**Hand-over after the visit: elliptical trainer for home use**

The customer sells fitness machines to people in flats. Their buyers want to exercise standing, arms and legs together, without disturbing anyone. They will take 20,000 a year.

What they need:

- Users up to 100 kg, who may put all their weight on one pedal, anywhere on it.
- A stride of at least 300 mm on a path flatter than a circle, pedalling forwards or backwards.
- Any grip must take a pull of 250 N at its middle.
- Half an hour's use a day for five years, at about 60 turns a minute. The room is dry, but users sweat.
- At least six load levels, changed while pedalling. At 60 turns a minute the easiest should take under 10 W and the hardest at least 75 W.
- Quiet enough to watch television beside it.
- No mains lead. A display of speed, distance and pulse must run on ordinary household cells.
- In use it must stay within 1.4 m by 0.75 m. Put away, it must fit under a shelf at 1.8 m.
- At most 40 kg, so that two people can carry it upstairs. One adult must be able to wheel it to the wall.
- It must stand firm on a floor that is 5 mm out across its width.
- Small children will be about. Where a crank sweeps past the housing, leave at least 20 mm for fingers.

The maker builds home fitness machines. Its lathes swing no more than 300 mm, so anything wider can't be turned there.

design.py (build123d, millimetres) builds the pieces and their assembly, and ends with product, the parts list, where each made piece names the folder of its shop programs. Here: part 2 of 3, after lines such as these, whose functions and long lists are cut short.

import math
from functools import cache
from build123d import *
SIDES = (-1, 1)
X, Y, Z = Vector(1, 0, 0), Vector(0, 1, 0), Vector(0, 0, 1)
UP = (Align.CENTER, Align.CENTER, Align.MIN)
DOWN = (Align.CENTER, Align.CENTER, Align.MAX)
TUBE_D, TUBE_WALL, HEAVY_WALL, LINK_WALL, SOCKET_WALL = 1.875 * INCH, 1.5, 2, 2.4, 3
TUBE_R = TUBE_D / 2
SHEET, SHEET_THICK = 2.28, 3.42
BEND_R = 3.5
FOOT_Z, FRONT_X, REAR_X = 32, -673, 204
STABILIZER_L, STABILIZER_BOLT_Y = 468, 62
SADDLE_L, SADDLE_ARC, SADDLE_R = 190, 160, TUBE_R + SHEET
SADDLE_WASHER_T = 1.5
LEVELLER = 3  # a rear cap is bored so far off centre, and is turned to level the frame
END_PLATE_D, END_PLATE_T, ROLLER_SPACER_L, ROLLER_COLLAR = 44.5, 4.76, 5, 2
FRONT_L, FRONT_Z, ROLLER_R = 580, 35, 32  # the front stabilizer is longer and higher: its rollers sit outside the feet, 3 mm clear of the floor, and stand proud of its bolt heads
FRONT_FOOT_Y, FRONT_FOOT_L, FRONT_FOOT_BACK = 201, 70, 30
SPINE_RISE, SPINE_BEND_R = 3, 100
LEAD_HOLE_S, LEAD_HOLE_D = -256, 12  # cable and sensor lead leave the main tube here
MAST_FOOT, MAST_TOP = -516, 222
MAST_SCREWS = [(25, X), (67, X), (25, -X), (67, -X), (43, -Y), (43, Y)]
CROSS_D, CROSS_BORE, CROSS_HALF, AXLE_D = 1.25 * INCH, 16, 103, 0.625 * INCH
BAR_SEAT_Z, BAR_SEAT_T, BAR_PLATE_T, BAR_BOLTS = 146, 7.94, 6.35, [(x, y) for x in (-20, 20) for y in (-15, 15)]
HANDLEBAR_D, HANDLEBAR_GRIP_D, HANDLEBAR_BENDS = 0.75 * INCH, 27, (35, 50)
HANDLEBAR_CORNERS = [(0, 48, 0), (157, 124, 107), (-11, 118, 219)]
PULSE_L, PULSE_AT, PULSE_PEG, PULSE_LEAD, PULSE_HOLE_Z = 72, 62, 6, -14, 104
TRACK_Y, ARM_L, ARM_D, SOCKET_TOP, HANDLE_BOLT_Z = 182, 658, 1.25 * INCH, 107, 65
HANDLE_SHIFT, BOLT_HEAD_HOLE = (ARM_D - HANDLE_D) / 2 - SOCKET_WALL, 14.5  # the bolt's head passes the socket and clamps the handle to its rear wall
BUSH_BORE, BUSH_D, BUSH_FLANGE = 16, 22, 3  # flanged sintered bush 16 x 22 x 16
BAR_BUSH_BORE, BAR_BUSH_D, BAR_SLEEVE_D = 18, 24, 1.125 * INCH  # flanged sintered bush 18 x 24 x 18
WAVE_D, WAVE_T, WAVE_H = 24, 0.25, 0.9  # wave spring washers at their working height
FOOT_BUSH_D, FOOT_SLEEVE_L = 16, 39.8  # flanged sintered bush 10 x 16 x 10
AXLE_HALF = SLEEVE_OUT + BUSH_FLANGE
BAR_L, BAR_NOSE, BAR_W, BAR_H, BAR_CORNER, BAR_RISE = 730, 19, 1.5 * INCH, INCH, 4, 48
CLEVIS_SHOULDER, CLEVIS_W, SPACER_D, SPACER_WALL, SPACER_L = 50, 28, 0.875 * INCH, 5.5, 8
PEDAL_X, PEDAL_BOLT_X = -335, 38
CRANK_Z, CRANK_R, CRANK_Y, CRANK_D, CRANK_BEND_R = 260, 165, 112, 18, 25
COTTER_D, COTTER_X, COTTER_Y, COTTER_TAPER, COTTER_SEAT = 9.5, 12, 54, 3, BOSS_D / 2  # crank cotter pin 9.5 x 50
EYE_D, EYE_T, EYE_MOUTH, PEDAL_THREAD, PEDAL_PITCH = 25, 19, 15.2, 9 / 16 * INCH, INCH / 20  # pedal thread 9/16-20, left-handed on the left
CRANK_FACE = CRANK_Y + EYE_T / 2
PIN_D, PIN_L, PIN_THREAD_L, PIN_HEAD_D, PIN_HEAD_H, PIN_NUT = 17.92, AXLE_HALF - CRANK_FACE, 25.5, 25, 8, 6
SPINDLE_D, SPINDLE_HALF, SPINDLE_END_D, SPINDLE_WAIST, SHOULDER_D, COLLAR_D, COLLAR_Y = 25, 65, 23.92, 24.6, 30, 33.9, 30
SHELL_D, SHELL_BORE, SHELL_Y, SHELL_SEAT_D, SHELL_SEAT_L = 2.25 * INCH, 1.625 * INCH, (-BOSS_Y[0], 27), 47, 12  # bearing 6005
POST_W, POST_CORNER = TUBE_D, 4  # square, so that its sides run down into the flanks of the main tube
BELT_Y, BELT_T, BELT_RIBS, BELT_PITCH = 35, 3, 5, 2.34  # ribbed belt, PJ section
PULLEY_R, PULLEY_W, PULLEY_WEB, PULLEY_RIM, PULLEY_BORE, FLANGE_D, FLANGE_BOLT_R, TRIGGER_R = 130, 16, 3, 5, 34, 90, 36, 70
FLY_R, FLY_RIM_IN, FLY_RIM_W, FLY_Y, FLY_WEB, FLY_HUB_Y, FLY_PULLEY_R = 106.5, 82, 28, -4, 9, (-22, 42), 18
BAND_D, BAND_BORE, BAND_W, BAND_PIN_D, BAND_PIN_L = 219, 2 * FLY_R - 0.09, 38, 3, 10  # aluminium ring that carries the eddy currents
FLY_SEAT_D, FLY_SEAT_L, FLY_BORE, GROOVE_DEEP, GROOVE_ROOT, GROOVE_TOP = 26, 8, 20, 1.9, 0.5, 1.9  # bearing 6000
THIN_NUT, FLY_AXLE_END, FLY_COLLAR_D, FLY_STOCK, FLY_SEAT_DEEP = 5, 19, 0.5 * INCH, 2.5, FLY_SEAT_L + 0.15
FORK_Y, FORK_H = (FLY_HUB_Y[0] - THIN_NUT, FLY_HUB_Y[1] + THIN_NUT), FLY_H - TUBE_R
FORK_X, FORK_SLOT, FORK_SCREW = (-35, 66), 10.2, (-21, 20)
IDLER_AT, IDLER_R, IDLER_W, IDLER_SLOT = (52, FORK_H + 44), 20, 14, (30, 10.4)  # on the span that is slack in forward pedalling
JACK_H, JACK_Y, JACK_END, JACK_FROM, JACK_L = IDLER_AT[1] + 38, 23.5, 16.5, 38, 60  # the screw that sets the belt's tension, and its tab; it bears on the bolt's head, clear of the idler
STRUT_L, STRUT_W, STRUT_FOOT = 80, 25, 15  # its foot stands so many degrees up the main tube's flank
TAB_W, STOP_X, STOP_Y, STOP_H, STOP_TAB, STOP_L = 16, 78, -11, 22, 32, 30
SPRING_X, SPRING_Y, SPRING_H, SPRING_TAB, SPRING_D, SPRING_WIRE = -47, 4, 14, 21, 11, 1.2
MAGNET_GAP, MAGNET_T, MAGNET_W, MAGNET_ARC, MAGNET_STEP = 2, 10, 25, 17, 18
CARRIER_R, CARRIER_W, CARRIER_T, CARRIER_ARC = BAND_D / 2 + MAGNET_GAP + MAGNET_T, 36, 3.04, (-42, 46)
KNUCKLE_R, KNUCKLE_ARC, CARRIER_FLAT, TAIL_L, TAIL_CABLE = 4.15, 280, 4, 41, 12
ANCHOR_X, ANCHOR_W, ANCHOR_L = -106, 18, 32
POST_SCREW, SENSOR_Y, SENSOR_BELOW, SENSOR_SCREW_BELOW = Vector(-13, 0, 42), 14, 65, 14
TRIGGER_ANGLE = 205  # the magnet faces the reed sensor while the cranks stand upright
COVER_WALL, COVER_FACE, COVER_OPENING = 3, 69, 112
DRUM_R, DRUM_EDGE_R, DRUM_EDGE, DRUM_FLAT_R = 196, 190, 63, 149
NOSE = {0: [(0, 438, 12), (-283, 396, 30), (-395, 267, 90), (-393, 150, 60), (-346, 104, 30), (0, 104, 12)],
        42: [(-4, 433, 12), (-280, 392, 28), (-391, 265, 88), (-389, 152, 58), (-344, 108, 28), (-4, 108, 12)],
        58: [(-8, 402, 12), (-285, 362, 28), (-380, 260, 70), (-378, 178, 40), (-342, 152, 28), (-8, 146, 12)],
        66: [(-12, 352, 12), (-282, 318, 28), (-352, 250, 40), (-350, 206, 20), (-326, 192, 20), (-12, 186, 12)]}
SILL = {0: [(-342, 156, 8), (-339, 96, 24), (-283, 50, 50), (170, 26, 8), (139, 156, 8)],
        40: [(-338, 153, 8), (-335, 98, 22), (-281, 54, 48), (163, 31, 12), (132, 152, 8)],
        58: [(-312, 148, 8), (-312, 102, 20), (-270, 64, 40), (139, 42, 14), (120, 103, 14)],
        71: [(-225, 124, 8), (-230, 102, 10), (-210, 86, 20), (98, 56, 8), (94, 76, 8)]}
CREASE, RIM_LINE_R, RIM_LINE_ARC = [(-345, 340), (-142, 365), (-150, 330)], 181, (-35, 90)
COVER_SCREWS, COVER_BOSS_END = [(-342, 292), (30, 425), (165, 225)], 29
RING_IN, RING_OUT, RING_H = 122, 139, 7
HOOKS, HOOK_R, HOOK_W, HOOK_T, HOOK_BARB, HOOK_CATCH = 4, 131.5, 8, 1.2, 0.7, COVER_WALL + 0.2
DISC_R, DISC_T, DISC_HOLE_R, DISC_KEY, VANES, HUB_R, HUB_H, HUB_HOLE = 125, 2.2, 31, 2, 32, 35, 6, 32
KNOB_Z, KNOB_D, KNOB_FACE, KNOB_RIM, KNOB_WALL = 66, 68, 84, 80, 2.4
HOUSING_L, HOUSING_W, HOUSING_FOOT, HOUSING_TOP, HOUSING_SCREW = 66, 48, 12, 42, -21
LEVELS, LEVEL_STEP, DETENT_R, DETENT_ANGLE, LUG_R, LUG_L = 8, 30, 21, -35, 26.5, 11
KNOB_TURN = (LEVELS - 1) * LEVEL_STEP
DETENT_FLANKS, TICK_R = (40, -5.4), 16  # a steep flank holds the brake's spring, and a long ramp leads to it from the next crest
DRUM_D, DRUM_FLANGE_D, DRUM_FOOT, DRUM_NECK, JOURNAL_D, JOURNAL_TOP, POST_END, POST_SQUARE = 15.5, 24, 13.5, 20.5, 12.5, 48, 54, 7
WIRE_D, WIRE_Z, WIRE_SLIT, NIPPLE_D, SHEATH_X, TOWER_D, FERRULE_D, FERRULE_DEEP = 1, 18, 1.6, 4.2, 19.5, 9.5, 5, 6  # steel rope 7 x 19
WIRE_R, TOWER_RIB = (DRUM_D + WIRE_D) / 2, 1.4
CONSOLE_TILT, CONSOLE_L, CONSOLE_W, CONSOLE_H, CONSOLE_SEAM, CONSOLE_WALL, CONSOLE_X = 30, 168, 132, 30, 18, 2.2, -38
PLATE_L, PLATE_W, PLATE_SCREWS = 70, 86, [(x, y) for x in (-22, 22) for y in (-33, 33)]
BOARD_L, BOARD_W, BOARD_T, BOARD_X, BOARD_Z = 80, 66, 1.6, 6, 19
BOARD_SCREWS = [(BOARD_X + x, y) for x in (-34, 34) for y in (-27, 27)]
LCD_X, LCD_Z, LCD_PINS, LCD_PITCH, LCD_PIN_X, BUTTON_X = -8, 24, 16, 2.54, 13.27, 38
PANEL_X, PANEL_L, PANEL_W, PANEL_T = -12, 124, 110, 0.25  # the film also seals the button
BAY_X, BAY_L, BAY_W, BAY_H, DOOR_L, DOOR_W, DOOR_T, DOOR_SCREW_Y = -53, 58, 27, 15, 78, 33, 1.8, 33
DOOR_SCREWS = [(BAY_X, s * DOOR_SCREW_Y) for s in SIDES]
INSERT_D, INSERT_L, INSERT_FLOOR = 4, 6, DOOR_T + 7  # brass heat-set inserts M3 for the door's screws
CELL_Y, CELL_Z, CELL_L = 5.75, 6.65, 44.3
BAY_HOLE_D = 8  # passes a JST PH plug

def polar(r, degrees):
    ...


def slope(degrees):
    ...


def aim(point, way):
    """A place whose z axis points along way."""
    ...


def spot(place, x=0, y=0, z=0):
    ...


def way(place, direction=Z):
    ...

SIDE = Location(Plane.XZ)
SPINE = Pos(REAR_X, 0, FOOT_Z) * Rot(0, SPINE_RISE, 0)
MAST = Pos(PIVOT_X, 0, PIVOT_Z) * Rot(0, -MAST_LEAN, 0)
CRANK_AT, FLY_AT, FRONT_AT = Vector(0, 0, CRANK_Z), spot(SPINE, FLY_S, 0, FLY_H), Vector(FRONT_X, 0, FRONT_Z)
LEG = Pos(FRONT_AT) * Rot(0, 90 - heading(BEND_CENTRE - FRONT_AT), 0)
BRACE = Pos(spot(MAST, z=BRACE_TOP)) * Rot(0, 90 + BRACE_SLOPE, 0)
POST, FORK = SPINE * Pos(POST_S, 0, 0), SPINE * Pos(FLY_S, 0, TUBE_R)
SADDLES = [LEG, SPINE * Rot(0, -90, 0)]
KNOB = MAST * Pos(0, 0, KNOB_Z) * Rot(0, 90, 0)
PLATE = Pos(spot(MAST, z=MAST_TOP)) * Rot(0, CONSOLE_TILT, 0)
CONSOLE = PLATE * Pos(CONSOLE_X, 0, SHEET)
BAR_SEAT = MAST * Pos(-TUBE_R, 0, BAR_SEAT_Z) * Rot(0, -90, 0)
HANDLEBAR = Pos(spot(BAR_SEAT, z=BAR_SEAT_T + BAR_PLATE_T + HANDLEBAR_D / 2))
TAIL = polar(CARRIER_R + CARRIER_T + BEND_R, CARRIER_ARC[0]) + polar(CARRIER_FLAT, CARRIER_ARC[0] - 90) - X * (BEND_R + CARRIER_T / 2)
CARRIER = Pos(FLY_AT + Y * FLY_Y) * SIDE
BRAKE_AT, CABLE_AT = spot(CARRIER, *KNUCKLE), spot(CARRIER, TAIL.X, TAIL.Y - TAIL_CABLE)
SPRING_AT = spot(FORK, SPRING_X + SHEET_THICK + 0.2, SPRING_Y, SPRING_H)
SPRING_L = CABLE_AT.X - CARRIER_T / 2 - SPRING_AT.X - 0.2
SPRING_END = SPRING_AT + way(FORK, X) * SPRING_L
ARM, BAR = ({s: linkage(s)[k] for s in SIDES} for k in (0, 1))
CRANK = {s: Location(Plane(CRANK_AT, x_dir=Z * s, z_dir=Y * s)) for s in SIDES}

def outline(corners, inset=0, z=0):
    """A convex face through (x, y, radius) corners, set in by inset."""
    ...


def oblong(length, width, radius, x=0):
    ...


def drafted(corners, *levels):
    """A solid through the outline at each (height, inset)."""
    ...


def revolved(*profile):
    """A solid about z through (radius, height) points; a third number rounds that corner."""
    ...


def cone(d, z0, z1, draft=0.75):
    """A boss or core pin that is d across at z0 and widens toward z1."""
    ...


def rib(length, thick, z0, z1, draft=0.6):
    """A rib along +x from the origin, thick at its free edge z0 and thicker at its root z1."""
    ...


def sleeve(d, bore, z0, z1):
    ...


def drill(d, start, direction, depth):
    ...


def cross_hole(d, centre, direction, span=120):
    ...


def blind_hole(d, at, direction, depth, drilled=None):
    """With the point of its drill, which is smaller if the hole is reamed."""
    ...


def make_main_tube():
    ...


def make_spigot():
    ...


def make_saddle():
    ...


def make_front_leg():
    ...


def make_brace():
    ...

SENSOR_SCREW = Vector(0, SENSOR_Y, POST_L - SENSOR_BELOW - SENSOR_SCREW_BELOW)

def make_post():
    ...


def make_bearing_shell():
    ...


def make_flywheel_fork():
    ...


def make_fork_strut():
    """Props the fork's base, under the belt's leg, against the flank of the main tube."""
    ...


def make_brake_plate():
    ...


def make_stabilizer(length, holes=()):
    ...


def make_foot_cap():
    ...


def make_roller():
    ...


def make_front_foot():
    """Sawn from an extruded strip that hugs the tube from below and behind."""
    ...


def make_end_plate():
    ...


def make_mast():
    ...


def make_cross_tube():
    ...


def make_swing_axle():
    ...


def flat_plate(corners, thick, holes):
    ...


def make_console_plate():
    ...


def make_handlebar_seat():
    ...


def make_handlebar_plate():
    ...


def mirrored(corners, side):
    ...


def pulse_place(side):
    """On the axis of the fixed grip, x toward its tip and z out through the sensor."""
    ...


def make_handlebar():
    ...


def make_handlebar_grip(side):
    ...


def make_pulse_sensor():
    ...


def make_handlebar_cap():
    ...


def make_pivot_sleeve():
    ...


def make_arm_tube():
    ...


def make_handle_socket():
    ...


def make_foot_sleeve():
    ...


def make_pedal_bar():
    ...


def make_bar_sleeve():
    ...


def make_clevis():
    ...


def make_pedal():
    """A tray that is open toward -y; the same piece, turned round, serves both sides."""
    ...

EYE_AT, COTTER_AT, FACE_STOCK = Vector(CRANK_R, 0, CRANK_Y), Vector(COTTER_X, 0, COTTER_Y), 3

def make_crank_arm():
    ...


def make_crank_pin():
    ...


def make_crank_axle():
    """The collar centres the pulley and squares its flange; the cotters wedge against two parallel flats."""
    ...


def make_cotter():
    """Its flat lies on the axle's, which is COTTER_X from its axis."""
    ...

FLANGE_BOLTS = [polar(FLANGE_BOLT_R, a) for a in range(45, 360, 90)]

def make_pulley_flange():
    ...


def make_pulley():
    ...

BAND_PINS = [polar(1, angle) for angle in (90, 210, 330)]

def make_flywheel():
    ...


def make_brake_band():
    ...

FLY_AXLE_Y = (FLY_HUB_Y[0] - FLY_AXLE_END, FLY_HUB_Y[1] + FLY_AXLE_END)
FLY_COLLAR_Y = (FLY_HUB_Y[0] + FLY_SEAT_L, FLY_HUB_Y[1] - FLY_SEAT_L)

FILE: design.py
def make_flywheel_axle():
    with BuildPart() as axle:
        add(drill(10, Z * FLY_AXLE_Y[0], Z, FLY_AXLE_Y[1] - FLY_AXLE_Y[0]))  # bearing seats, M10 ends
        chamfer(axle.edges().filter_by(GeomType.CIRCLE), 1)
        add(drill(FLY_COLLAR_D, Z * FLY_COLLAR_Y[0], Z, FLY_COLLAR_Y[1] - FLY_COLLAR_Y[0]))
    return axle.part


IDLER = spot(FORK, IDLER_AT[0], 0, IDLER_AT[1])


def belt_loop(out):
    """The face inside the belt, out from its running side: round both pulleys and under the idler."""
    wheels = [(Vector(p.X, p.Z), r + out) for p, r in ((CRANK_AT, PULLEY_R), (IDLER, -IDLER_R - BELT_T), (FLY_AT, FLY_PULLEY_R))]
    spans = []
    for (a, ra), (b, rb) in zip(wheels, wheels[1:] + wheels[:1]):
        normal = (b - a).normalized().rotate(Axis.Z, -math.degrees(math.acos((ra - rb) / (b - a).length)))
        spans.append((a + normal * ra, b + normal * rb))
    return Face(Wire([e for (a, b), (c, _) in zip(spans, spans[1:] + spans[:1]) for e in (Edge.make_line(a, b), Edge.make_tangent_arc(b, b - a, c))]))


def make_belt():  # drawn without its ribs
    with BuildPart() as belt:
        extrude(belt_loop(BELT_T) - belt_loop(0), amount=BELT_RIBS * BELT_PITCH / 2, both=True)
    return belt.part


TAIL_HOLES = [(3.2, TAIL_CABLE, 0), (3.2, FLY_AT.Z + TAIL.Y - SPRING_END.Z, FLY_Y - SPRING_Y)]


def make_magnet_carrier():
    t, (low, high) = CARRIER_T, CARRIER_ARC
    with BuildPart() as carrier:
        with BuildSketch():
            with BuildLine():
                tail = Line(TAIL - Y * TAIL_L, TAIL)
                knee = JernArc(tail @ 1, tail % 1, BEND_R + t / 2, low)
                Line(knee @ 1, polar(CARRIER_R + t / 2, low))
                bow = CenterArc((0, 0), CARRIER_R + t / 2, low, high - low)
                neck = PolarLine(bow @ 1, CARRIER_FLAT, high + 90)
                JernArc(neck @ 1, neck % 1, KNUCKLE_R + t / 2, -KNUCKLE_ARC)
            trace(line_width=t)
        extrude(amount=CARRIER_W / 2, both=True)
        add([cross_hole(d, TAIL + Vector(0, -down, z), X, 6) for d, down, z in TAIL_HOLES], mode=Mode.SUBTRACT)
    return carrier.part


def make_brake_magnet():
    with BuildPart() as magnet:
        with BuildSketch(Plane.XZ.rotated((0, 0, -MAGNET_ARC / 2))):
            with Locations((CARRIER_R - MAGNET_T / 2, 0)):
                Rectangle(MAGNET_T, MAGNET_W)
        revolve(axis=Axis.Z, revolution_arc=MAGNET_ARC)
    return magnet.part


def make_brake_spring():
    return sleeve(SPRING_D, SPRING_D - 2 * SPRING_WIRE, 0, SPRING_L)


def make_reed_sensor():
    with BuildPart() as sensor:
        with Locations((-6, 0, 0)):
            Box(24, 12, 2, align=UP)
        with Locations((-SENSOR_SCREW_BELOW, 0, 0)):
            Box(14, 24, 6, align=UP)
        Cylinder(1.6, 10, mode=Mode.SUBTRACT)
    return sensor.part


# Covers, built with z outward from the middle plane
@cache
def cover_body(inset):
    """The outside of a cover (inset 0), or the room that lies inset inside it."""
    foot = -1 if inset else 0
    shifts = [(inset, -foot), (0.92 * inset, 0.55 * inset), (0.4 * inset, 0.92 * inset), (0.1 * inset, inset)]
    with BuildPart() as body:
        with Locations((0, CRANK_Z, 0)):
            add(revolved((0, foot), (DRUM_R - inset, foot), (DRUM_R - inset - 0.05, 2), (DRUM_EDGE_R - 0.9 * inset, DRUM_EDGE - 0.9 * inset, 8 - inset),
                         (DRUM_FLAT_R, COVER_FACE - inset, 100), (0, COVER_FACE - inset)))
        for levels in (NOSE, SILL):
            wires = [outline(corners, side, z - down).outer_wire() for (z, corners), (side, down) in zip(levels.items(), shifts)]
            add([Solid.make_loft(wires[:2], ruled=True), Solid.make_loft(wires[1:], ruled=levels is SILL)])
    return body.part


TUBE_ROOM = SIDE.inverse() * drill(TUBE_D + 1.5, SPINE.position, -way(SPINE, X), 620)


def screw_wells(side):
    """(x, height, z of the end) of the wells whose screws hold a cover to the fork and the post, and the right cover to the left."""
    fork, post = spot(FORK, FORK_SCREW[0], 0, FORK_SCREW[1]), spot(POST, *POST_SCREW)
    wells = [(fork.X, fork.Z, abs(FORK_Y[side > 0]) + SHEET_THICK), (post.X, post.Z, POST_W / 2)]
    return wells + [(x, z, -COVER_BOSS_END) for x, z in COVER_SCREWS if side > 0]


def make_cover(side):
    with BuildPart() as cover:
        add(cover_body(0))
        add(cover_body(COVER_WALL), mode=Mode.SUBTRACT)
        bosses = [Pos(x, y, 0) * cone(12.6, z, 80, 1.05) for x, y, z in screw_wells(side)]
        bosses += [Pos(x, y, 0) * cone(8.4, COVER_BOSS_END, 80, 0.6) for x, y in COVER_SCREWS if side < 0]
        add([boss - (Pos(0, 0, 0.01) * Solid.make_box(1200, 1200, 100, Plane((-600, -300, 0))) - cover_body(2)) for boss in bosses])
        add([Pos(x, y, 0) * (cone(8.6, z + COVER_WALL, 80, 1.05) + drill(4.6, Z * z, Z, 5)) for x, y, z in screw_wells(side)], mode=Mode.SUBTRACT)
        if side < 0:
            add([Pos(x, y, 0) * cone(2.8, 70, COVER_BOSS_END, 0.55) & cover_body(COVER_WALL + 0.3) for x, y in COVER_SCREWS], mode=Mode.SUBTRACT)
        with BuildSketch(Plane.XY.offset(50)):
            with BuildLine():
                FilletPolyline(*CREASE, radius=4)
                CenterArc((0, CRANK_Z), RIM_LINE_R, RIM_LINE_ARC[0], RIM_LINE_ARC[1] - RIM_LINE_ARC[0])
            trace(line_width=3)
        add(extrude(amount=30, dir=Z, mode=Mode.PRIVATE) - cover_body(1), mode=Mode.SUBTRACT)
        with Locations((0, CRANK_Z, COVER_FACE)):
            Cylinder(COVER_OPENING, 20, mode=Mode.SUBTRACT)
            with PolarLocations(COVER_OPENING, 4):
                Box(10, DISC_KEY + 0.4, 20, mode=Mode.SUBTRACT)
            with PolarLocations(HOOK_R - 1.2, HOOKS):
                Box(2.6, HOOK_W + 0.6, 20, mode=Mode.SUBTRACT)
        add(TUBE_ROOM, mode=Mode.SUBTRACT)
    return cover.part if side < 0 else cover.part.mirror(Plane.XY)


def ring_hook():
    """Springs inward, and catches behind the cover's wall."""
    root, tip = RING_H - 1.5, -HOOK_CATCH - 3
    with BuildPart() as hook:
        with BuildSketch(Plane.XZ):
            Polygon((-HOOK_T - 0.12, root), (-HOOK_T, tip), (-0.4, tip), (HOOK_BARB, -HOOK_CATCH - 0.5), (HOOK_BARB, -HOOK_CATCH), (0, -HOOK_CATCH), (0, 0), (HOOK_BARB, 0), (HOOK_BARB + 0.07, root), align=None)
        extrude(amount=HOOK_W, both=True)
        add(drafted(oblong(10, HOOK_W, 1), (tip, 0.07), (root, -0.07)), mode=Mode.INTERSECT)
    return hook.part

def make_trim_ring():
    with BuildPart() as ring:
        add(revolved((RING_OUT, 0), (RING_OUT - 0.15, RING_H, 5.5), (RING_IN + 0.6, RING_H, 4.5), (RING_IN, DISC_T), (RING_IN + 2.4, DISC_T), (RING_IN + 2.8, RING_H - 2.4, 1.8), (RING_OUT - 2.6, RING_H - 2.4, 3), (RING_OUT - 2.4, 0)))
        with PolarLocations(HOOK_R, HOOKS):
            add(ring_hook())
    return ring.part

def make_crank_disc():
    root, tip, back = polar(46, 10), polar(116, 0), polar(116, 9.5)
    with BuildPart() as vane:  # a curved ramp that rises toward the rim
        with BuildSketch(Plane.XY.offset(1)):
            with BuildLine():
                RadiusArc(root, tip, -130)
                Line(tip, back)
                RadiusArc(back, root, 200)
            make_face()
        extrude(amount=5, dir=Z)
        a, b, c = root + Z * (DISC_T + 0.2), tip + Z * (DISC_T + 2), back + Z * (DISC_T + 0.2)
        split(bisect_by=Plane(a, z_dir=(b - a).cross(c - a)), keep=Keep.BOTTOM)
    with BuildPart() as disc:
        add(revolved((DISC_HOLE_R, DISC_T), (DISC_R, DISC_T), (DISC_R, 0), (COVER_OPENING - 0.9, 0), (COVER_OPENING - 1, -3),
                     (COVER_OPENING - 2.3, -3), (COVER_OPENING - 2.4, 0), (DISC_HOLE_R, 0)))
        with PolarLocations(0, VANES):
            add(vane.part)
        with PolarLocations(COVER_OPENING + 1, 4):  # keys in the cover's notches
            Box(6, DISC_KEY, 3, align=DOWN)
    return disc.part


def make_disc_hub():
    """A soft ring that buttons into the disc, whose own hole must be wide enough to pass along the crank arm."""
    neck = DISC_HOLE_R - 0.1
    return revolved((HUB_HOLE / 2, HUB_H), (HUB_R - 0.3, HUB_H, 1.5), (HUB_R, DISC_T), (neck, DISC_T), (neck, -0.2), (neck + 0.9, -0.2), (neck - 0.3, -3),
                    (neck - 1.9, -3), (neck - 2.2, HUB_H - DISC_T), (HUB_HOLE / 2, HUB_H - DISC_T))


# Resistance knob
HOUSING_PLAN, HOUSING_CEILING = oblong(HOUSING_L, HOUSING_W, 6, 2), HOUSING_TOP - KNOB_WALL
PLUNGER_AT, PLUNGER_D, PLUNGER_L, BALL_R, BALL_STROKE, BALL_PRELOAD = polar(DETENT_R, DETENT_ANGLE), 8, 16, 2.25, 1.5, 0.3  # ball plunger M8 x 16
MAST_ROOM = cross_hole(TUBE_D, (0, 0, 0), X)


TOWER_AT, TOWER_ANGLE = Vector(SHEATH_X, WIRE_R), math.degrees(math.atan2(WIRE_R, SHEATH_X))
TOWER_CORE, FERRULE_AT = Pos(TOWER_AT) * cone(5, WIRE_Z + 5, HOUSING_TOP), TOWER_AT + Vector(TOWER_D / 2, 0, WIRE_Z)
JOURNAL_ROOM = cone(JOURNAL_D + 0.25, JOURNAL_TOP, DRUM_NECK, 0.55)


def sheath_tower():
    """The stop for the cable's sheath; the wire is laid in through the slit, which the ferrule can't pass."""
    with BuildPart() as tower:
        add(Pos(TOWER_AT) * cone(TOWER_D, DRUM_FOOT, HOUSING_CEILING))
        add([TOWER_CORE, Pos(TOWER_AT - X * TOWER_D) * rib(2 * TOWER_D, WIRE_SLIT, WIRE_Z + 1, DRUM_FOOT, 2)], mode=Mode.SUBTRACT)
    return tower.part


def make_knob_housing():
    with BuildPart() as housing:
        add(drafted(HOUSING_PLAN, (HOUSING_FOOT, 0), (HOUSING_TOP, 0.6)))
        add(drafted(HOUSING_PLAN, (HOUSING_FOOT, KNOB_WALL), (HOUSING_CEILING, KNOB_WALL + 0.5)), mode=Mode.SUBTRACT)
        add([Pos(HOUSING_SCREW, 0, 0) * cone(8.2, 20, HOUSING_CEILING), Pos(PLUNGER_AT) * cone(13.6, HOUSING_TOP - PLUNGER_L, HOUSING_CEILING)])
        add(MAST_ROOM, mode=Mode.SUBTRACT)
        add([sheath_tower(), cone(18.4, DRUM_NECK + 0.1, HOUSING_CEILING, 0.55)])  # the drum's bearing also keeps the wire on it
        add(Rot(0, 0, TOWER_ANGLE) * rib(TOWER_AT.length - TOWER_D / 2 + 1, TOWER_RIB, DRUM_NECK + 1, HOUSING_CEILING))  # props the tower against the sheath's steady push
        add([cone(16.5, JOURNAL_TOP, HOUSING_TOP), drafted(oblong(3.4, LUG_L, 0.5, -LUG_R), (HOUSING_TOP, 0), (HOUSING_TOP + 4.5, 0.05))])  # collar and end stop
        add([JOURNAL_ROOM, TOWER_CORE, blind_hole(FERRULE_D, FERRULE_AT, -X, FERRULE_DEEP), Pos(HOUSING_SCREW, 0, 0) * cone(3.2, HOUSING_CEILING, 20, 0.55),
             cross_hole(PLUNGER_D, PLUNGER_AT, Z)], mode=Mode.SUBTRACT)  # M8
    return housing.part


def knob_post(z1, play=0):
    return drafted(oblong(POST_SQUARE + play, POST_SQUARE + play, 1.2), (POST_END, 0), (z1, -(z1 - POST_END) * slope(0.6)))


NIPPLE = Rot(0, 0, 125) * Pos(8, 0, DRUM_FOOT)
NIPPLE_SEAT = NIPPLE * drill(NIPPLE_D, (0, 0, 0), Z, DRUM_NECK - DRUM_FOOT)


def make_cable_drum():
    top, flange = POST_END + 8, DRUM_FOOT + 2.5
    journal = [(JOURNAL_D / 2 + (JOURNAL_TOP - z) * slope(0.55), z) for z in (DRUM_NECK, top)]
    with BuildPart() as drum:
        add(revolved((4.4, DRUM_FOOT), (DRUM_FLANGE_D / 2, DRUM_FOOT), (DRUM_FLANGE_D / 2, flange), (DRUM_D / 2 + 0.05, flange), (DRUM_D / 2, DRUM_NECK), *journal,
                     (1.9, top), (1.9, POST_END - 2.5), (4, POST_END - 2.5)))
        add([knob_post(top, 0.2), NIPPLE_SEAT, NIPPLE * rib(6, WIRE_SLIT, 0, 2.5)], mode=Mode.SUBTRACT)  # square drive; seat of the barrel nipple, and the wire's way in
    return drum.part


def detent_notch(foot):
    """Two flanks that touch the ball in its seat, and end at the crests."""
    centre, (steep, ramp) = HOUSING_TOP + BALL_STROKE - BALL_PRELOAD - BALL_R, DETENT_FLANKS
    apex = polar(BALL_R / math.cos(math.radians(steep - ramp) / 2), 90 - (steep + ramp) / 2) + Y * centre
    with BuildPart() as notch:
        with BuildSketch(Plane.YZ.offset(DETENT_R - 4)):
            Polygon(apex, *[(apex.X + (apex.Y - foot) / slope(flank), foot) for flank in (ramp, steep)], align=None)
        extrude(amount=5.6)
    return notch.part


def make_knob():
    r, foot, roof = KNOB_D / 2, HOUSING_TOP + 0.35, KNOB_FACE - KNOB_WALL
    with BuildPart() as knob:
        add(revolved((0, KNOB_FACE - 0.5), (r - 8, KNOB_FACE - 0.5), (r - 7.5, KNOB_FACE), (r - 0.3, KNOB_FACE, 3), (r, KNOB_RIM), (r - 1.4, KNOB_RIM), (r - 2.1, foot + 0.8), (r - 3.8, foot + 0.8), (r - 4.3, roof - 0.5), (0, roof - 0.5)))
        with PolarLocations(r - 2.4, 18):  # grip ribs
            add(revolved((0, foot + 3), (1.1, foot + 3), (1.9, KNOB_RIM), (0, KNOB_RIM)).translate(X * 0.4))
        add(revolved((DETENT_R - 1.1, foot), (DETENT_R + 1.1, foot), (DETENT_R + 1.5, roof), (DETENT_R - 1.5, roof)))
        for s, angle in zip(SIDES, (0, -KNOB_TURN)):  # end stops
            add(Rot(0, 0, angle) * Pos(3.7 - r, s * (LUG_L / 2 + 1.1), 0) * rib(r - DETENT_R - 2.7, 2.1, foot + 0.8, roof))
        with PolarLocations(0, LEVELS, DETENT_ANGLE - KNOB_TURN, LEVELS * LEVEL_STEP):
            add(detent_notch(foot), mode=Mode.SUBTRACT)
        with Locations((0, 0, KNOB_FACE - 0.5)):  # the tick that stands upright tells the level
            with PolarLocations(TICK_R, LEVELS, 180 - KNOB_TURN, LEVELS * LEVEL_STEP):
                Box(5, 1, 0.6, mode=Mode.SUBTRACT)
        add(knob_post(roof))
        add(cone(2.4, roof - 1, POST_END, 0.55), mode=Mode.SUBTRACT)
    return knob.part


def make_plunger_body():
    r, edge = PLUNGER_D / 2, 0.64
    with BuildPart() as body:
        add(revolved((0, -PLUNGER_L), (r - edge, -PLUNGER_L), (r, edge - PLUNGER_L), (r, -edge), (r - edge, 0), (2.22, 0), (2.22, -0.27), (2.3, -0.27), (2.3, -9.87), (0, -9.87)))
        with Locations((0, 0, -PLUNGER_L)):
            Box(2 * PLUNGER_D, 1.2, 1.5, align=UP, mode=Mode.SUBTRACT)
    return body.part


def make_plunger_ball():
    with BuildPart() as ball:
        with Locations((0, 0, BALL_STROKE - BALL_R)):
            Sphere(BALL_R)
    return ball.part


# Console
CONSOLE_PLAN, CONSOLE_ROOF = oblong(CONSOLE_L, CONSOLE_W, 16), CONSOLE_H - CONSOLE_WALL
BAY_PLAN, DOOR_PLAN, LEDGE_PLAN = oblong(BAY_W, BAY_L, 2, BAY_X), oblong(DOOR_W, DOOR_L, 4, BAY_X), oblong(11, CONSOLE_W - 22, 5, CONSOLE_L / 2 - 10)
PANEL_PLAN, BUTTON_ROOT, BUTTON_W, CASE_SCREW_Z = oblong(PANEL_L, PANEL_W, 8, PANEL_X), -18, 12, BOARD_Z - 2


def make_console_base():
    w = CONSOLE_WALL
    with BuildPart() as base:
        add(drafted(CONSOLE_PLAN, (0, 9), (CONSOLE_SEAM - 7, 0.3), (CONSOLE_SEAM, 0)))
        add(drafted(CONSOLE_PLAN, (w, 10), (CONSOLE_SEAM - 6.2, w + 0.3), (CONSOLE_SEAM, w)), mode=Mode.SUBTRACT)
        add([drafted(DOOR_PLAN, (w, -1.8), (DOOR_T + w, -1.7)), drafted(BAY_PLAN, (w, -2.3), (BAY_H + 2, -2))])
        add([Pos(x, y, 0) * cone(2 * INSERT_D, INSERT_FLOOR + 1.6, w) for x, y in DOOR_SCREWS])
        add([Pos(x - CONSOLE_X, y, 0) * cone(8.4, 12, w) for x, y in PLATE_SCREWS])
        add([Pos(x, y, 0) * cone(9.6, BOARD_Z, w) for x, y in BOARD_SCREWS])
        add([drafted(DOOR_PLAN, (0, -0.25), (DOOR_T, -0.15)), drafted(BAY_PLAN, (DOOR_T, -0.3), (BAY_H, 0))], mode=Mode.SUBTRACT)
        add([Pos(x, y, 0) * (cone(6.2, CASE_SCREW_Z, 0) + drill(3.2, (0, 0, 0), Z, 30)) for x, y in BOARD_SCREWS], mode=Mode.SUBTRACT)
        add([drill(INSERT_D, (x, y, 0), Z, INSERT_FLOOR) for x, y in DOOR_SCREWS], mode=Mode.SUBTRACT)
        add([Pos(x - CONSOLE_X, y, 0) * cone(3.2, 0, BAY_H, 0.55) for x, y in PLATE_SCREWS], mode=Mode.SUBTRACT)
        holes = [(18, -CONSOLE_X, 0), (BAY_HOLE_D, BAY_X, (BAY_L - BAY_HOLE_D) / 2 - 0.5)]
        add([cross_hole(d, (x, y, 0), Z) for d, x, y in holes], mode=Mode.SUBTRACT)
    return base.part


def make_console_top():
    w = CONSOLE_WALL
    with BuildPart() as top:
        add(drafted(CONSOLE_PLAN, (CONSOLE_SEAM, 0), (CONSOLE_H - 2, 0.5), (CONSOLE_H, 2.5)))
        add(drafted(LEDGE_PLAN, (CONSOLE_H, 0), (CONSOLE_H + 8, 0.6), (CONSOLE_H + 9, 1.6)))  # ledge for a tablet
        add([drafted(CONSOLE_PLAN, (CONSOLE_SEAM, w), (CONSOLE_ROOF - 1, w + 0.4), (CONSOLE_ROOF, w + 1.4)), drafted(LEDGE_PLAN, (CONSOLE_ROOF, w), (CONSOLE_H + 7, w + 0.6))], mode=Mode.SUBTRACT)
        add([Pos(x, y, 0) * (cone(6, BOARD_Z + BOARD_T, CONSOLE_ROOF) - drill(2.3, (0, 0, 0), Z, CONSOLE_ROOF)) for x, y in BOARD_SCREWS])
        add([drafted(PANEL_PLAN, (CONSOLE_H - PANEL_T, -0.2), (CONSOLE_H, -0.2)), drafted(oblong(19, 56, 1.5, LCD_X - 1), (CONSOLE_ROOF, 0), (CONSOLE_H, -0.2))], mode=Mode.SUBTRACT)
        with BuildSketch(Plane.XY.offset(CONSOLE_ROOF)):  # the mode button is a tongue of the shell
            with Locations((BUTTON_X, BUTTON_ROOT)):
                RectangleRounded(BUTTON_W + 3, 2 * (BUTTON_W - BUTTON_ROOT), 4)
                RectangleRounded(BUTTON_W, 2 * (BUTTON_W - BUTTON_ROOT) - 3, 2.5, mode=Mode.SUBTRACT)
                Rectangle(40, 40, align=(Align.CENTER, Align.MAX), mode=Mode.SUBTRACT)
        extrude(amount=w, mode=Mode.SUBTRACT)
        add(Pos(BUTTON_X, 0, 0) * cone(2.5, BOARD_Z + BOARD_T + 5.4, CONSOLE_ROOF))
    return top.part


def make_console_panel():
    with BuildPart() as panel:
        extrude(outline(PANEL_PLAN), amount=PANEL_T, dir=Z)
    return panel.part


def make_battery_door():
    return flat_plate(DOOR_PLAN, DOOR_T, [(3.4, x, y) for x, y in DOOR_SCREWS])


BOARD_PLAN = oblong(BOARD_L, BOARD_W, 2, BOARD_X)
LCD_ROW = [(k - (LCD_PINS - 1) / 2) * LCD_PITCH for k in range(LCD_PINS)]


def make_board():
    return flat_plate(BOARD_PLAN, BOARD_T, [*[(3.2, x, y) for x, y in BOARD_SCREWS], *[(1, LCD_X + LCD_PIN_X, y) for y in LCD_ROW]])


def make_lcd():
    with BuildPart() as lcd:
        Box(24, 60, 2.8, align=UP)
        with Locations(*[(LCD_PIN_X, y, 1.3) for y in LCD_ROW]):
            Cylinder(0.4, 8.3, align=DOWN)
            Box(3, 0.6, 0.4, align=(Align.MAX, Align.CENTER, Align.MAX))
    return lcd.part


def make_battery_holder():
    with BuildPart() as holder:
        Box(24.5, 52, 12, align=UP)
        with Locations((0, 0, 1.5)):
            Box(22.3, 49, 12, align=UP, mode=Mode.SUBTRACT)
        add([drill(5, (i * CELL_Y, j * CELL_L / 2, CELL_Z), Y * j, 3) for i in SIDES for j in SIDES])  # sprung contacts for AAA cells
    return holder.part


def make_cell():
    return revolved((0, 0), (5.15, 0), (5.15, 43.1), (1.85, 43.1), (1.85, CELL_L), (0, CELL_L))


# Standard parts
def hexagon(flats, z0, z1):
    with BuildPart() as part:
        with BuildSketch(Plane.XY.offset(z0)):
            RegularPolygon(flats / 2, 6, major_radius=False)
        extrude(amount=z1 - z0)
    return part.part


FLATS = {6: 10, 8: 13, 10: 16, PEDAL_THREAD: 19}


def make_button_screw(length):  # M8
    return revolved((0, -length), (4, -length), (4, 0), (7, 0), (7, 0.7), (5.6, 3.3, 4), (2.9, 4.4), (0, 4.4)) - hexagon(5, 1.8, 5)


def make_hex_bolt(d, length):
    return hexagon(FLATS[d], 0, {6: 4, 8: 5.3, 10: 6.4}[d]) + drill(d, (0, 0, 0), -Z, length)


def make_tapping_screw(d, length):
    head, high = 0.95 * d, 0.83 * d
    return revolved((0, -length), (0.1 * d, -length), (d / 2, 0.8 * d - length), (d / 2, 0), (head, 0), (head, 0.58 * high), (0.65 * head, high), (0.3 * d, high), (0, 0.3 * high))


def make_pan_screw(d, length):
    head, high = {3: (2.8, 2.4), 4: (4, 3.1)}[d]
    return revolved((0, -length), (d / 2, -length), (d / 2, 0), (head, 0), (head, 0.58 * high), (0.65 * head, high), (0.3 * d, high), (0, 0.3 * high))


def make_shoulder_screw(d, length, thread, thread_l, head, high):
    return revolved((0, -thread_l), (thread / 2, -thread_l), (thread / 2, 0), (d / 2, 0), (d / 2, length), (head / 2, length), (head / 2, length + high, 0.8), (0, length + high)) - hexagon(d / 2, length + 0.4 * high, length + high)


def make_nut(d, high, collar=0):
    nut = hexagon(FLATS[d], 0, high) + ([cone(0.85 * FLATS[d], high + collar, high, 10)] if collar else [])
    return nut - cross_hole(d, (0, 0, 0), Z)


def make_dome_nut():  # M8
    return hexagon(13, 0, 6.4) + revolved((0, 6.4), (6.15, 6.4), (6.15, 16, 6), (0, 16)) - drill(8, (0, 0, 0), Z, 9.6)


def make_saddle_washer(radius):
    """Its hollow side lies on a tube along y whose axis passes through the origin."""
    return sleeve(17, 8.4, radius - 4, radius + SADDLE_WASHER_T) - cross_hole(2 * radius, (0, 0, 0), Y)


def make_bolt_cap():
    return revolved((0, 0), (11.5, 0), (11.5, 11, 7), (0, 11)) - hexagon(12.92, 0, 7)


def make_bush(bore, d, length, flange):
    return revolved((bore / 2, BUSH_FLANGE), (flange / 2, BUSH_FLANGE), (flange / 2, 0), (d / 2, 0), (d / 2, BUSH_FLANGE - length), (bore / 2, BUSH_FLANGE - length))


def make_bearing(bore, between, d, width):
    """Inner and outer ring."""
    r, lip = between / 2, (d - between) / 4
    return sleeve(between, bore, 0, width), revolved((r + 0.05, 0.3), (d / 2 - lip, 0.3), (d / 2 - lip, 0), (d / 2, 0), (d / 2, width), (d / 2 - lip, width), (d / 2 - lip, width - 0.3), (r + 0.05, width - 0.3))


def make_wave_washer(bore):
    wave, angles = (WAVE_H - WAVE_T) / 2, range(0, 360, 10)
    rims = [Edge.make_spline([polar(d / 2, a) + Z * (wave + polar(wave, 3 * a).X) for a in angles], periodic=True) for d in (bore, WAVE_D)]
    with BuildPart() as washer:
        extrude(Face.make_surface_from_curves(*rims), amount=WAVE_T, dir=Z)
    return washer.part


COUPLER_L, PLUG_L, PLUG_D = 60, 36, 6  # a plug passes between the cross tube and the mast's wall


def make_cable_coupler():  # its hook, which runs in the channel, and its adjuster are left out
    with BuildPart() as coupler:
        Box(10, 11, COUPLER_L, align=UP)
        with Locations((2, 0, 6)):
            Box(10, 8, COUPLER_L - 12, align=UP, mode=Mode.SUBTRACT)
        add(drill(2, (0, 0, 0), Z, COUPLER_L), mode=Mode.SUBTRACT)
    return coupler.part


def make_lead_plug():  # plug and socket as one solid
    return revolved((1, 0), (2, 0), (PLUG_D / 2, 6), (PLUG_D / 2, PLUG_L - 6), (2, PLUG_L), (1, PLUG_L))


def make_grommet(hole, bore, t, d, flange):
    edge, rim = 0.4 * flange, 0.2 * flange
    return revolved((bore / 2, flange, rim), (d / 2, flange, edge), (d / 2, 0, edge), (hole / 2, 0), (hole / 2, -t), (d / 2, -t, edge), (d / 2, -t - flange, edge), (bore / 2, -t - flange, rim))


def make_bar_plug():
    with BuildPart() as plug:
        add(drafted(oblong(BAR_H, BAR_W, BAR_CORNER), (0, 0), (1.5, 0), (2.5, 1)))
        add(drafted(oblong(BAR_H, BAR_W, BAR_CORNER), (-11, LINK_WALL - 0.04), (0, LINK_WALL - 0.04)))
        add(drafted(oblong(BAR_H - 8, BAR_W - 8, 1), (-11, 0), (0, 0)), mode=Mode.SUBTRACT)
    return plug.part


if __name__ == "__main__":
    # Places of repeated pieces, left side first
    def across(y, at=Vector(), out=1):
        return aim(Vector(at.X, y, at.Z), Y * out)

    def ends(place, inner, outer, s):
        return [place * aim(Y * s * inner, -Y * s), place * aim(Y * s * outer, Y * s)]

    stabilizers = [p * Rot(0, -90, 0) * Rot(-90, 0, 0) for p in SADDLES]
    front_ends, rear_ends = ([Location(Plane((x, s * length / 2, z), x_dir=X, z_dir=Y * s)) for s in SIDES] for x, z, length in ((FRONT_X, FRONT_Z, FRONT_L), (REAR_X, FOOT_Z, STABILIZER_L)))
    front_feet = [Pos(FRONT_X, s * FRONT_FOOT_Y, FRONT_Z) for s in SIDES]
    bolt_sites = [p * Pos(0, s * STABILIZER_BOLT_Y, 0) for p in SADDLES for s in SIDES]
    flip = Rot(0, 180, 0)
    mast_sites = [MAST * Location(Plane(Z * (MAST_FOOT + z), x_dir=Z.cross(out), z_dir=out)) for z, out in MAST_SCREWS]
    handle_sites = [ARM[s] * Location(Plane(Z * HANDLE_BOLT_Z, x_dir=Y, z_dir=X)) for s in SIDES]
    axle_ends = [across(s * AXLE_HALF, MAST.position, s) for s in SIDES]
    clevises = [BAR[s] * Pos(-BAR_L, 0, BAR_H / 2 + SPACER_L) * Rot(0, 0, 90 - 90 * s) for s in SIDES]
    pedal_bolts = [BAR[s] * Pos(PEDAL_X + k * PEDAL_BOLT_X, 0, 0) for s in SIDES for k in SIDES]
    pulley = CRANK[1] * Pos(0, 0, BELT_Y)
    crank_bearings = [across(y, CRANK_AT, -s) for s, y in zip(SIDES, SHELL_Y)]
    fly_bearings = [across(y, FLY_AT, -s) for s, y in zip(SIDES, FLY_HUB_Y)]

    idler = FORK * Location(Plane((IDLER_AT[0], FLY_HUB_Y[1] - IDLER_W, IDLER_AT[1]), x_dir=X, z_dir=Y))
    sensor = POST * Location(Plane(SENSOR_SCREW - X * POST_W / 2, x_dir=-Z, z_dir=-X))
    cotters = [CRANK[s] * Location(Plane(COTTER_AT, x_dir=X, z_dir=Y * s)) for s in SIDES]
    eyes = {s: CRANK[s] * Pos(CRANK_R, 0, CRANK_FACE) for s in SIDES}

    handles = {s: ARM[s] * Pos(HANDLE_SHIFT, 0, 0) for s in SIDES}
    foot = polar(TUBE_R, STRUT_FOOT)
    strut = FORK * Pos(FORK_X[1] - STRUT_L / 2, foot.X, foot.Y - TUBE_R) * Rot(math.degrees(math.asin((TUBE_R - foot.Y) / STRUT_W)), 0, 0) * Pos(0, STRUT_W / 2, -SHEET_THICK)
    jack = FORK * Pos(IDLER_AT[0], JACK_Y, 0)
    coupler, lead_plugs = MAST * Pos(5, -2, MAST_FOOT + 100), [MAST * Pos(at) for at in ((-7, 2, MAST_FOOT + 100), (8, 0, 150), (0, -4, 150), (0, 4, 150))]
    stop = FORK * aim((STOP_X - SHEET_THICK, STOP_Y, STOP_H), -X)
    stop_out = STOP_L + 0.2 - (CABLE_AT.X - CARRIER_T / 2 - stop.position.X) / math.cos(math.radians(SPINE_RISE))
    wells = {s: [aim((x, s * (y + COVER_WALL), z), Y * s) for x, z, y in screw_wells(s)] for s in SIDES}
    anchor = aim((ANCHOR_X, FLY_Y, CABLE_AT.Z), X)
    ADJUSTER_OUT = SHEET_THICK + 10
    cover_faces = [Location(Plane(CRANK_AT + Y * s * COVER_FACE, x_dir=X, z_dir=Y * s)) for s in SIDES]
    plunger = KNOB * Pos(PLUNGER_AT + Z * HOUSING_TOP)
    holder = CONSOLE * Pos(BAY_X, 0, BAY_H) * flip
    tips = [HANDLEBAR * aim(mirrored(HANDLEBAR_CORNERS, s)[2], way(pulse_place(s), X)) for s in SIDES]

    saddle, roller, foot_cap, front_foot = make_saddle(), make_roller(), make_foot_cap(), make_front_foot()
    pivot_sleeve, arm_tube, socket, foot_sleeve = make_pivot_sleeve(), make_arm_tube(), make_handle_socket(), make_foot_sleeve()
    pedal_bar, bar_sleeve, clevis, pedal = make_pedal_bar(), make_bar_sleeve(), make_clevis(), make_pedal()
    crank_arm, crank_pin, disc, ring, magnet = make_crank_arm(), make_crank_pin(), make_crank_disc(), make_trim_ring(), make_brake_magnet()
    bush, bar_bush, foot_bush = make_bush(BUSH_BORE, BUSH_D, 16, 28), make_bush(BAR_BUSH_BORE, BAR_BUSH_D, 18, 30), make_bush(10, FOOT_BUSH_D, 10, 22)
    crank_rings, fly_rings, idler_rings = make_bearing(SPINDLE_D, 32, SHELL_SEAT_D, SHELL_SEAT_L), make_bearing(10, 15.1, FLY_SEAT_D, FLY_SEAT_L), make_bearing(10, 16.4, 2 * IDLER_R, IDLER_W)
    washer, dome_nut, thin_nut = make_saddle_washer(SADDLE_R), make_dome_nut(), make_nut(10, THIN_NUT)
    nut_6, washer_8, pin_nut = make_nut(6, 5.2), sleeve(16, 8.4, 0, 1.6), make_nut(PEDAL_THREAD, PIN_NUT)
    lock_nut_6, lock_nut_8, cover_screw = make_nut(6, 5.2, 1.8), make_nut(8, 6.8, 2.4), make_tapping_screw(4.2, 16)

    assembly = Compound(children=[
        make_main_tube(),  # Main tube-1
        MAST * Pos(0, 0, MAST_FOOT) * make_spigot(),  # Spigot-1
        LEG * make_front_leg(),  # Front leg-1
        *[p * saddle for p in SADDLES],  # Saddle
        BRACE * make_brace(),  # Brace-1
        POST * make_post(),  # Post-1
        across(0, CRANK_AT) * make_bearing_shell(),  # Bearing shell-1
        FORK * make_flywheel_fork(),  # Flywheel fork-1
        strut * make_fork_strut(),  # Fork strut-1
        SIDE * Pos(0, 0, POST_W / 2) * make_brake_plate(),  # Brake plate-1
        stabilizers[0] * make_stabilizer(FRONT_L, [(3.4, Z * s * FRONT_FOOT_Y, way(stabilizers[0].inverse(), X)) for s in SIDES]),  # Front stabilizer-1
        stabilizers[1] * make_stabilizer(STABILIZER_L),  # Rear stabilizer-1
        *[p * Pos(0, 0, -END_PLATE_T) * make_end_plate() for p in front_ends],  # End plate
        *[p * Pos(0, 0, ROLLER_COLLAR + 0.2) * roller for p in front_ends],  # Roller
        *[p * sleeve(8, 4.3, 0, ROLLER_SPACER_L) for p in front_ends],  # Roller spacer
        *[p * Pos(0, 0, ROLLER_SPACER_L) * sleeve(12, 4.3, 0, 1) for p in front_ends],  # Roller washer
        *[p * Pos(0, 0, ROLLER_SPACER_L + 1) * make_pan_screw(4, 12) for p in front_ends],  # Roller screw
        *[p * front_foot for p in front_feet],  # Front foot
        *[p * aim((FRONT_FOOT_BACK, 0, 0), X) * sleeve(12, 4.3, 0, 1) for p in front_feet],  # Front foot washer
        *[p * aim((FRONT_FOOT_BACK + 1, 0, 0), X) * cover_screw for p in front_feet],  # Front foot screw
        *[p * Pos(-LEVELLER, 0, 0) * foot_cap for p in rear_ends],  # Foot cap
        *[p * q * washer for p in bolt_sites for q in (flip * Pos(0, 0, -SHEET), Pos())],  # Stabilizer washer
        *[p * flip * Pos(0, 0, TUBE_R + SADDLE_WASHER_T) * make_button_screw(60) for p in bolt_sites],  # Stabilizer bolt
        *[p * Pos(0, 0, SADDLE_R + SADDLE_WASHER_T) * dome_nut for p in bolt_sites],  # Stabilizer nut
        *[p * crank_rings[0] for p in crank_bearings],  # Crank bearing inner
        *[p * crank_rings[1] for p in crank_bearings],  # Crank bearing outer
        CRANK[1] * Rot(0, 0, COTTER_TAPER) * make_crank_axle(),  # Crank axle-1
        pulley * Pos(0, 0, PULLEY_WEB / 2) * make_pulley_flange(),  # Pulley flange-1
        pulley * make_pulley(),  # Pulley-1
        *[pulley * Pos(p - Z * PULLEY_WEB / 2) * flip * sleeve(18, 6.4, 0, 1.6) for p in FLANGE_BOLTS],  # Pulley washer
        *[pulley * Pos(p - Z * (PULLEY_WEB / 2 + 1.6)) * flip * make_hex_bolt(6, 20) for p in FLANGE_BOLTS],  # Pulley bolt
        *[pulley * Pos(p + Z * (PULLEY_WEB / 2 + SHEET_THICK)) * lock_nut_6 for p in FLANGE_BOLTS],  # Pulley nut
        pulley * Pos(polar(TRIGGER_R, TRIGGER_ANGLE) - Z * (PULLEY_WEB / 2 + 3)) * drill(10, (0, 0, 0), Z, 3),  # Trigger magnet-1
        CRANK[1] * crank_arm,  # Crank arm-1
        CRANK[-1] * crank_arm,  # Crank arm LH-1
        *[p * make_cotter() for p in cotters],  # Cotter
        *[p * flip * Pos(0, 0, COTTER_SEAT) * sleeve(12, 6.4, 0, 1.6) for p in cotters],  # Cotter washer
        *[p * flip * Pos(0, 0, COTTER_SEAT + 1.6) * nut_6 for p in cotters],  # Cotter nut
        across(0, FLY_AT) * make_flywheel(),  # Flywheel-1
        across(FLY_Y, FLY_AT) * make_brake_band(),  # Brake band-1
        *[across(FLY_Y, FLY_AT) * aim(out * (BAND_D / 2 - 0.2), -out) * sleeve(BAND_PIN_D, 1.6, 0, BAND_PIN_L) for out in BAND_PINS],  # Band pin
        across(0, FLY_AT) * make_flywheel_axle(),  # Flywheel axle-1
        *[p * fly_rings[0] for p in fly_bearings],  # Flywheel bearing inner
        *[p * fly_rings[1] for p in fly_bearings],  # Flywheel bearing outer
        *[across(y, FLY_AT, s) * thin_nut for s, y in zip(SIDES, FLY_HUB_Y)],  # Bearing nut
        *[across(y + s * SHEET_THICK, FLY_AT, s) * make_nut(10, 8.4) for s, y in zip(SIDES, FORK_Y)],  # Axle nut
        idler * idler_rings[0],  # Idler inner-1
        idler * idler_rings[1],  # Idler outer-1
        idler * flip * make_hex_bolt(10, 30),  # Idler bolt-1
        *[across(y, IDLER) * thin_nut for y in (FLY_HUB_Y[1], FORK_Y[1] + SHEET_THICK)],  # Idler nut
        jack * Pos(0, 0, IDLER_AT[1] + FLATS[10] / 2 + JACK_L) * make_hex_bolt(6, JACK_L),  # Jack screw-1
        jack * Pos(0, 0, JACK_H) * nut_6,  # Jack nut-1
        Pos(0, BELT_Y, 0) * SIDE * make_belt(),  # Belt-1
        CARRIER * make_magnet_carrier(),  # Magnet carrier-1
        *[CARRIER * Rot(0, 0, (k - 1.5) * MAGNET_STEP) * magnet for k in range(4)],  # Brake magnet
        across(-POST_W / 2, BRAKE_AT) * make_shoulder_screw(8, 40, 6, 11, 13, 5.5),  # Brake pivot-1
        across(-POST_W / 2 - SHEET_THICK, BRAKE_AT, -1) * lock_nut_6,  # Brake pivot nut-1
        *[across(FLY_Y + s * (CARRIER_W / 2 + 0.2), BRAKE_AT, s) * washer_8 for s in SIDES],  # Brake washer
        anchor * Pos(0, 0, ADJUSTER_OUT) * (make_hex_bolt(6, 25) - cross_hole(2.5, (0, 0, 0), Z)),  # Cable adjuster-1
        *[anchor * p * nut_6 for p in (Pos(0, 0, SHEET_THICK), flip)],  # Adjuster nut
        aim(CABLE_AT - X * CARRIER_T / 2, -X) * sleeve(8, WIRE_D, 0, 9),  # Screw nipple-1
        coupler * make_cable_coupler(),  # Cable coupler-1
        *[p * make_lead_plug() for p in lead_plugs],  # Lead plug
        aim(SPRING_AT, way(FORK, X)) * make_brake_spring(),  # Brake spring-1
        stop * Pos(0, 0, stop_out) * make_hex_bolt(6, STOP_L),  # Stop screw-1
        stop * Pos(0, 0, -SHEET_THICK) * flip * nut_6,  # Stop nut-1
        sensor * make_reed_sensor(),  # Reed sensor-1
        sensor * Pos(0, 0, 2) * make_tapping_screw(2.9, 9.5),  # Sensor screw-1
        SPINE * Pos(LEAD_HOLE_S, 0, TUBE_R) * make_grommet(LEAD_HOLE_D, 8, HEAVY_WALL, 16, 2),  # Frame grommet-1
        MAST * aim((-TUBE_R, 0, PULSE_HOLE_Z), -X) * make_grommet(LEAD_HOLE_D, 8, HEAVY_WALL, 16, 2),  # Mast grommet-1
        HANDLEBAR * aim(-Z * HANDLEBAR_D / 2, -Z) * make_grommet(6, 4, TUBE_WALL, 9, 1.5),  # Handlebar grommet-1
        SIDE * make_cover(-1),  # Left cover-1
        SIDE * make_cover(1),  # Right cover-1
        *[wells[s][0] * make_pan_screw(4, 8) for s in SIDES],  # Fork screw
        *[p * cover_screw for s in SIDES for p in wells[s][1:]],  # Cover screw
        *[p * disc for p in cover_faces],  # Crank disc
        *[p * make_disc_hub() for p in cover_faces],  # Disc hub
        *[p * ring for p in cover_faces],  # Trim ring
        MAST * make_mast(),  # Mast-1
        across(0, MAST.position) * make_cross_tube(),  # Cross tube-1
        PLATE * make_console_plate(),  # Console plate-1
        BAR_SEAT * make_handlebar_seat(),  # Handlebar seat-1
        *[p * Pos(0, 0, -SHEET) * washer for p in mast_sites],  # Mast washer
        *[p * Pos(0, 0, TUBE_R + SADDLE_WASHER_T) * make_button_screw(12) for p in mast_sites],  # Mast screw
        across(0, MAST.position) * make_swing_axle(),  # Swing axle-1
        *[across(s * CROSS_HALF, MAST.position, s) * make_wave_washer(17.2) for s in SIDES],  # Axle wave washer
        *[p * sleeve(24, 8.4, 0, 2) for p in axle_ends],  # Axle washer
        *[p * Pos(0, 0, 2) * make_hex_bolt(8, 16) for p in axle_ends],  # Axle bolt
        *[p * Pos(0, 0, 2) * make_bolt_cap() for p in axle_ends],  # Bolt cap
        KNOB * make_knob_housing(),  # Knob housing-1
        KNOB * make_cable_drum(),  # Cable drum-1
        KNOB * make_knob(),  # Knob-1
        plunger * make_plunger_body(),  # Plunger body-1
        plunger * Pos(0, 0, -BALL_PRELOAD) * make_plunger_ball(),  # Plunger ball-1
        KNOB * Pos(0, 0, POST_END - 2.5) * flip * make_tapping_screw(3.5, 13),  # Knob screw-1
        KNOB * Pos(HOUSING_SCREW, 0, -TUBE_R) * flip * make_tapping_screw(4.2, 60),  # Housing screw-1
        HANDLEBAR * make_handlebar(),  # Handlebar-1
        BAR_SEAT * Pos(0, 0, BAR_SEAT_T) * make_handlebar_plate(),  # Handlebar plate-1
        *[BAR_SEAT * Pos(x, y, BAR_SEAT_T + BAR_PLATE_T) * make_button_screw(16) for x, y in BAR_BOLTS],  # Handlebar screw
        HANDLEBAR * make_handlebar_grip(-1),  # Left fixed grip-1
        HANDLEBAR * make_handlebar_grip(1),  # Right fixed grip-1
        *[HANDLEBAR * pulse_place(s) * make_pulse_sensor() for s in SIDES],  # Pulse sensor
        *[HANDLEBAR * pulse_place(s) * Pos(0, 0, -HANDLEBAR_D / 2) * flip * make_tapping_screw(2.9, 13) for s in SIDES],  # Pulse screw
        *[p * make_handlebar_cap() for p in tips],  # Handlebar cap
        CONSOLE * make_console_base(),  # Console base-1
        CONSOLE * make_console_top(),  # Console top-1
        CONSOLE * Pos(0, 0, CONSOLE_H - PANEL_T) * make_console_panel(),  # Console panel-1
        CONSOLE * Pos(0, 0, BOARD_Z) * make_board(),  # Board-1

        CONSOLE * Pos(LCD_X, 0, LCD_Z) * make_lcd(),  # LCD-1
        *[CONSOLE * Pos(x, y, CASE_SCREW_Z) * flip * make_tapping_screw(2.9, 9.5) for x, y in BOARD_SCREWS],  # Case screw
        holder * make_battery_holder(),  # Battery holder-1
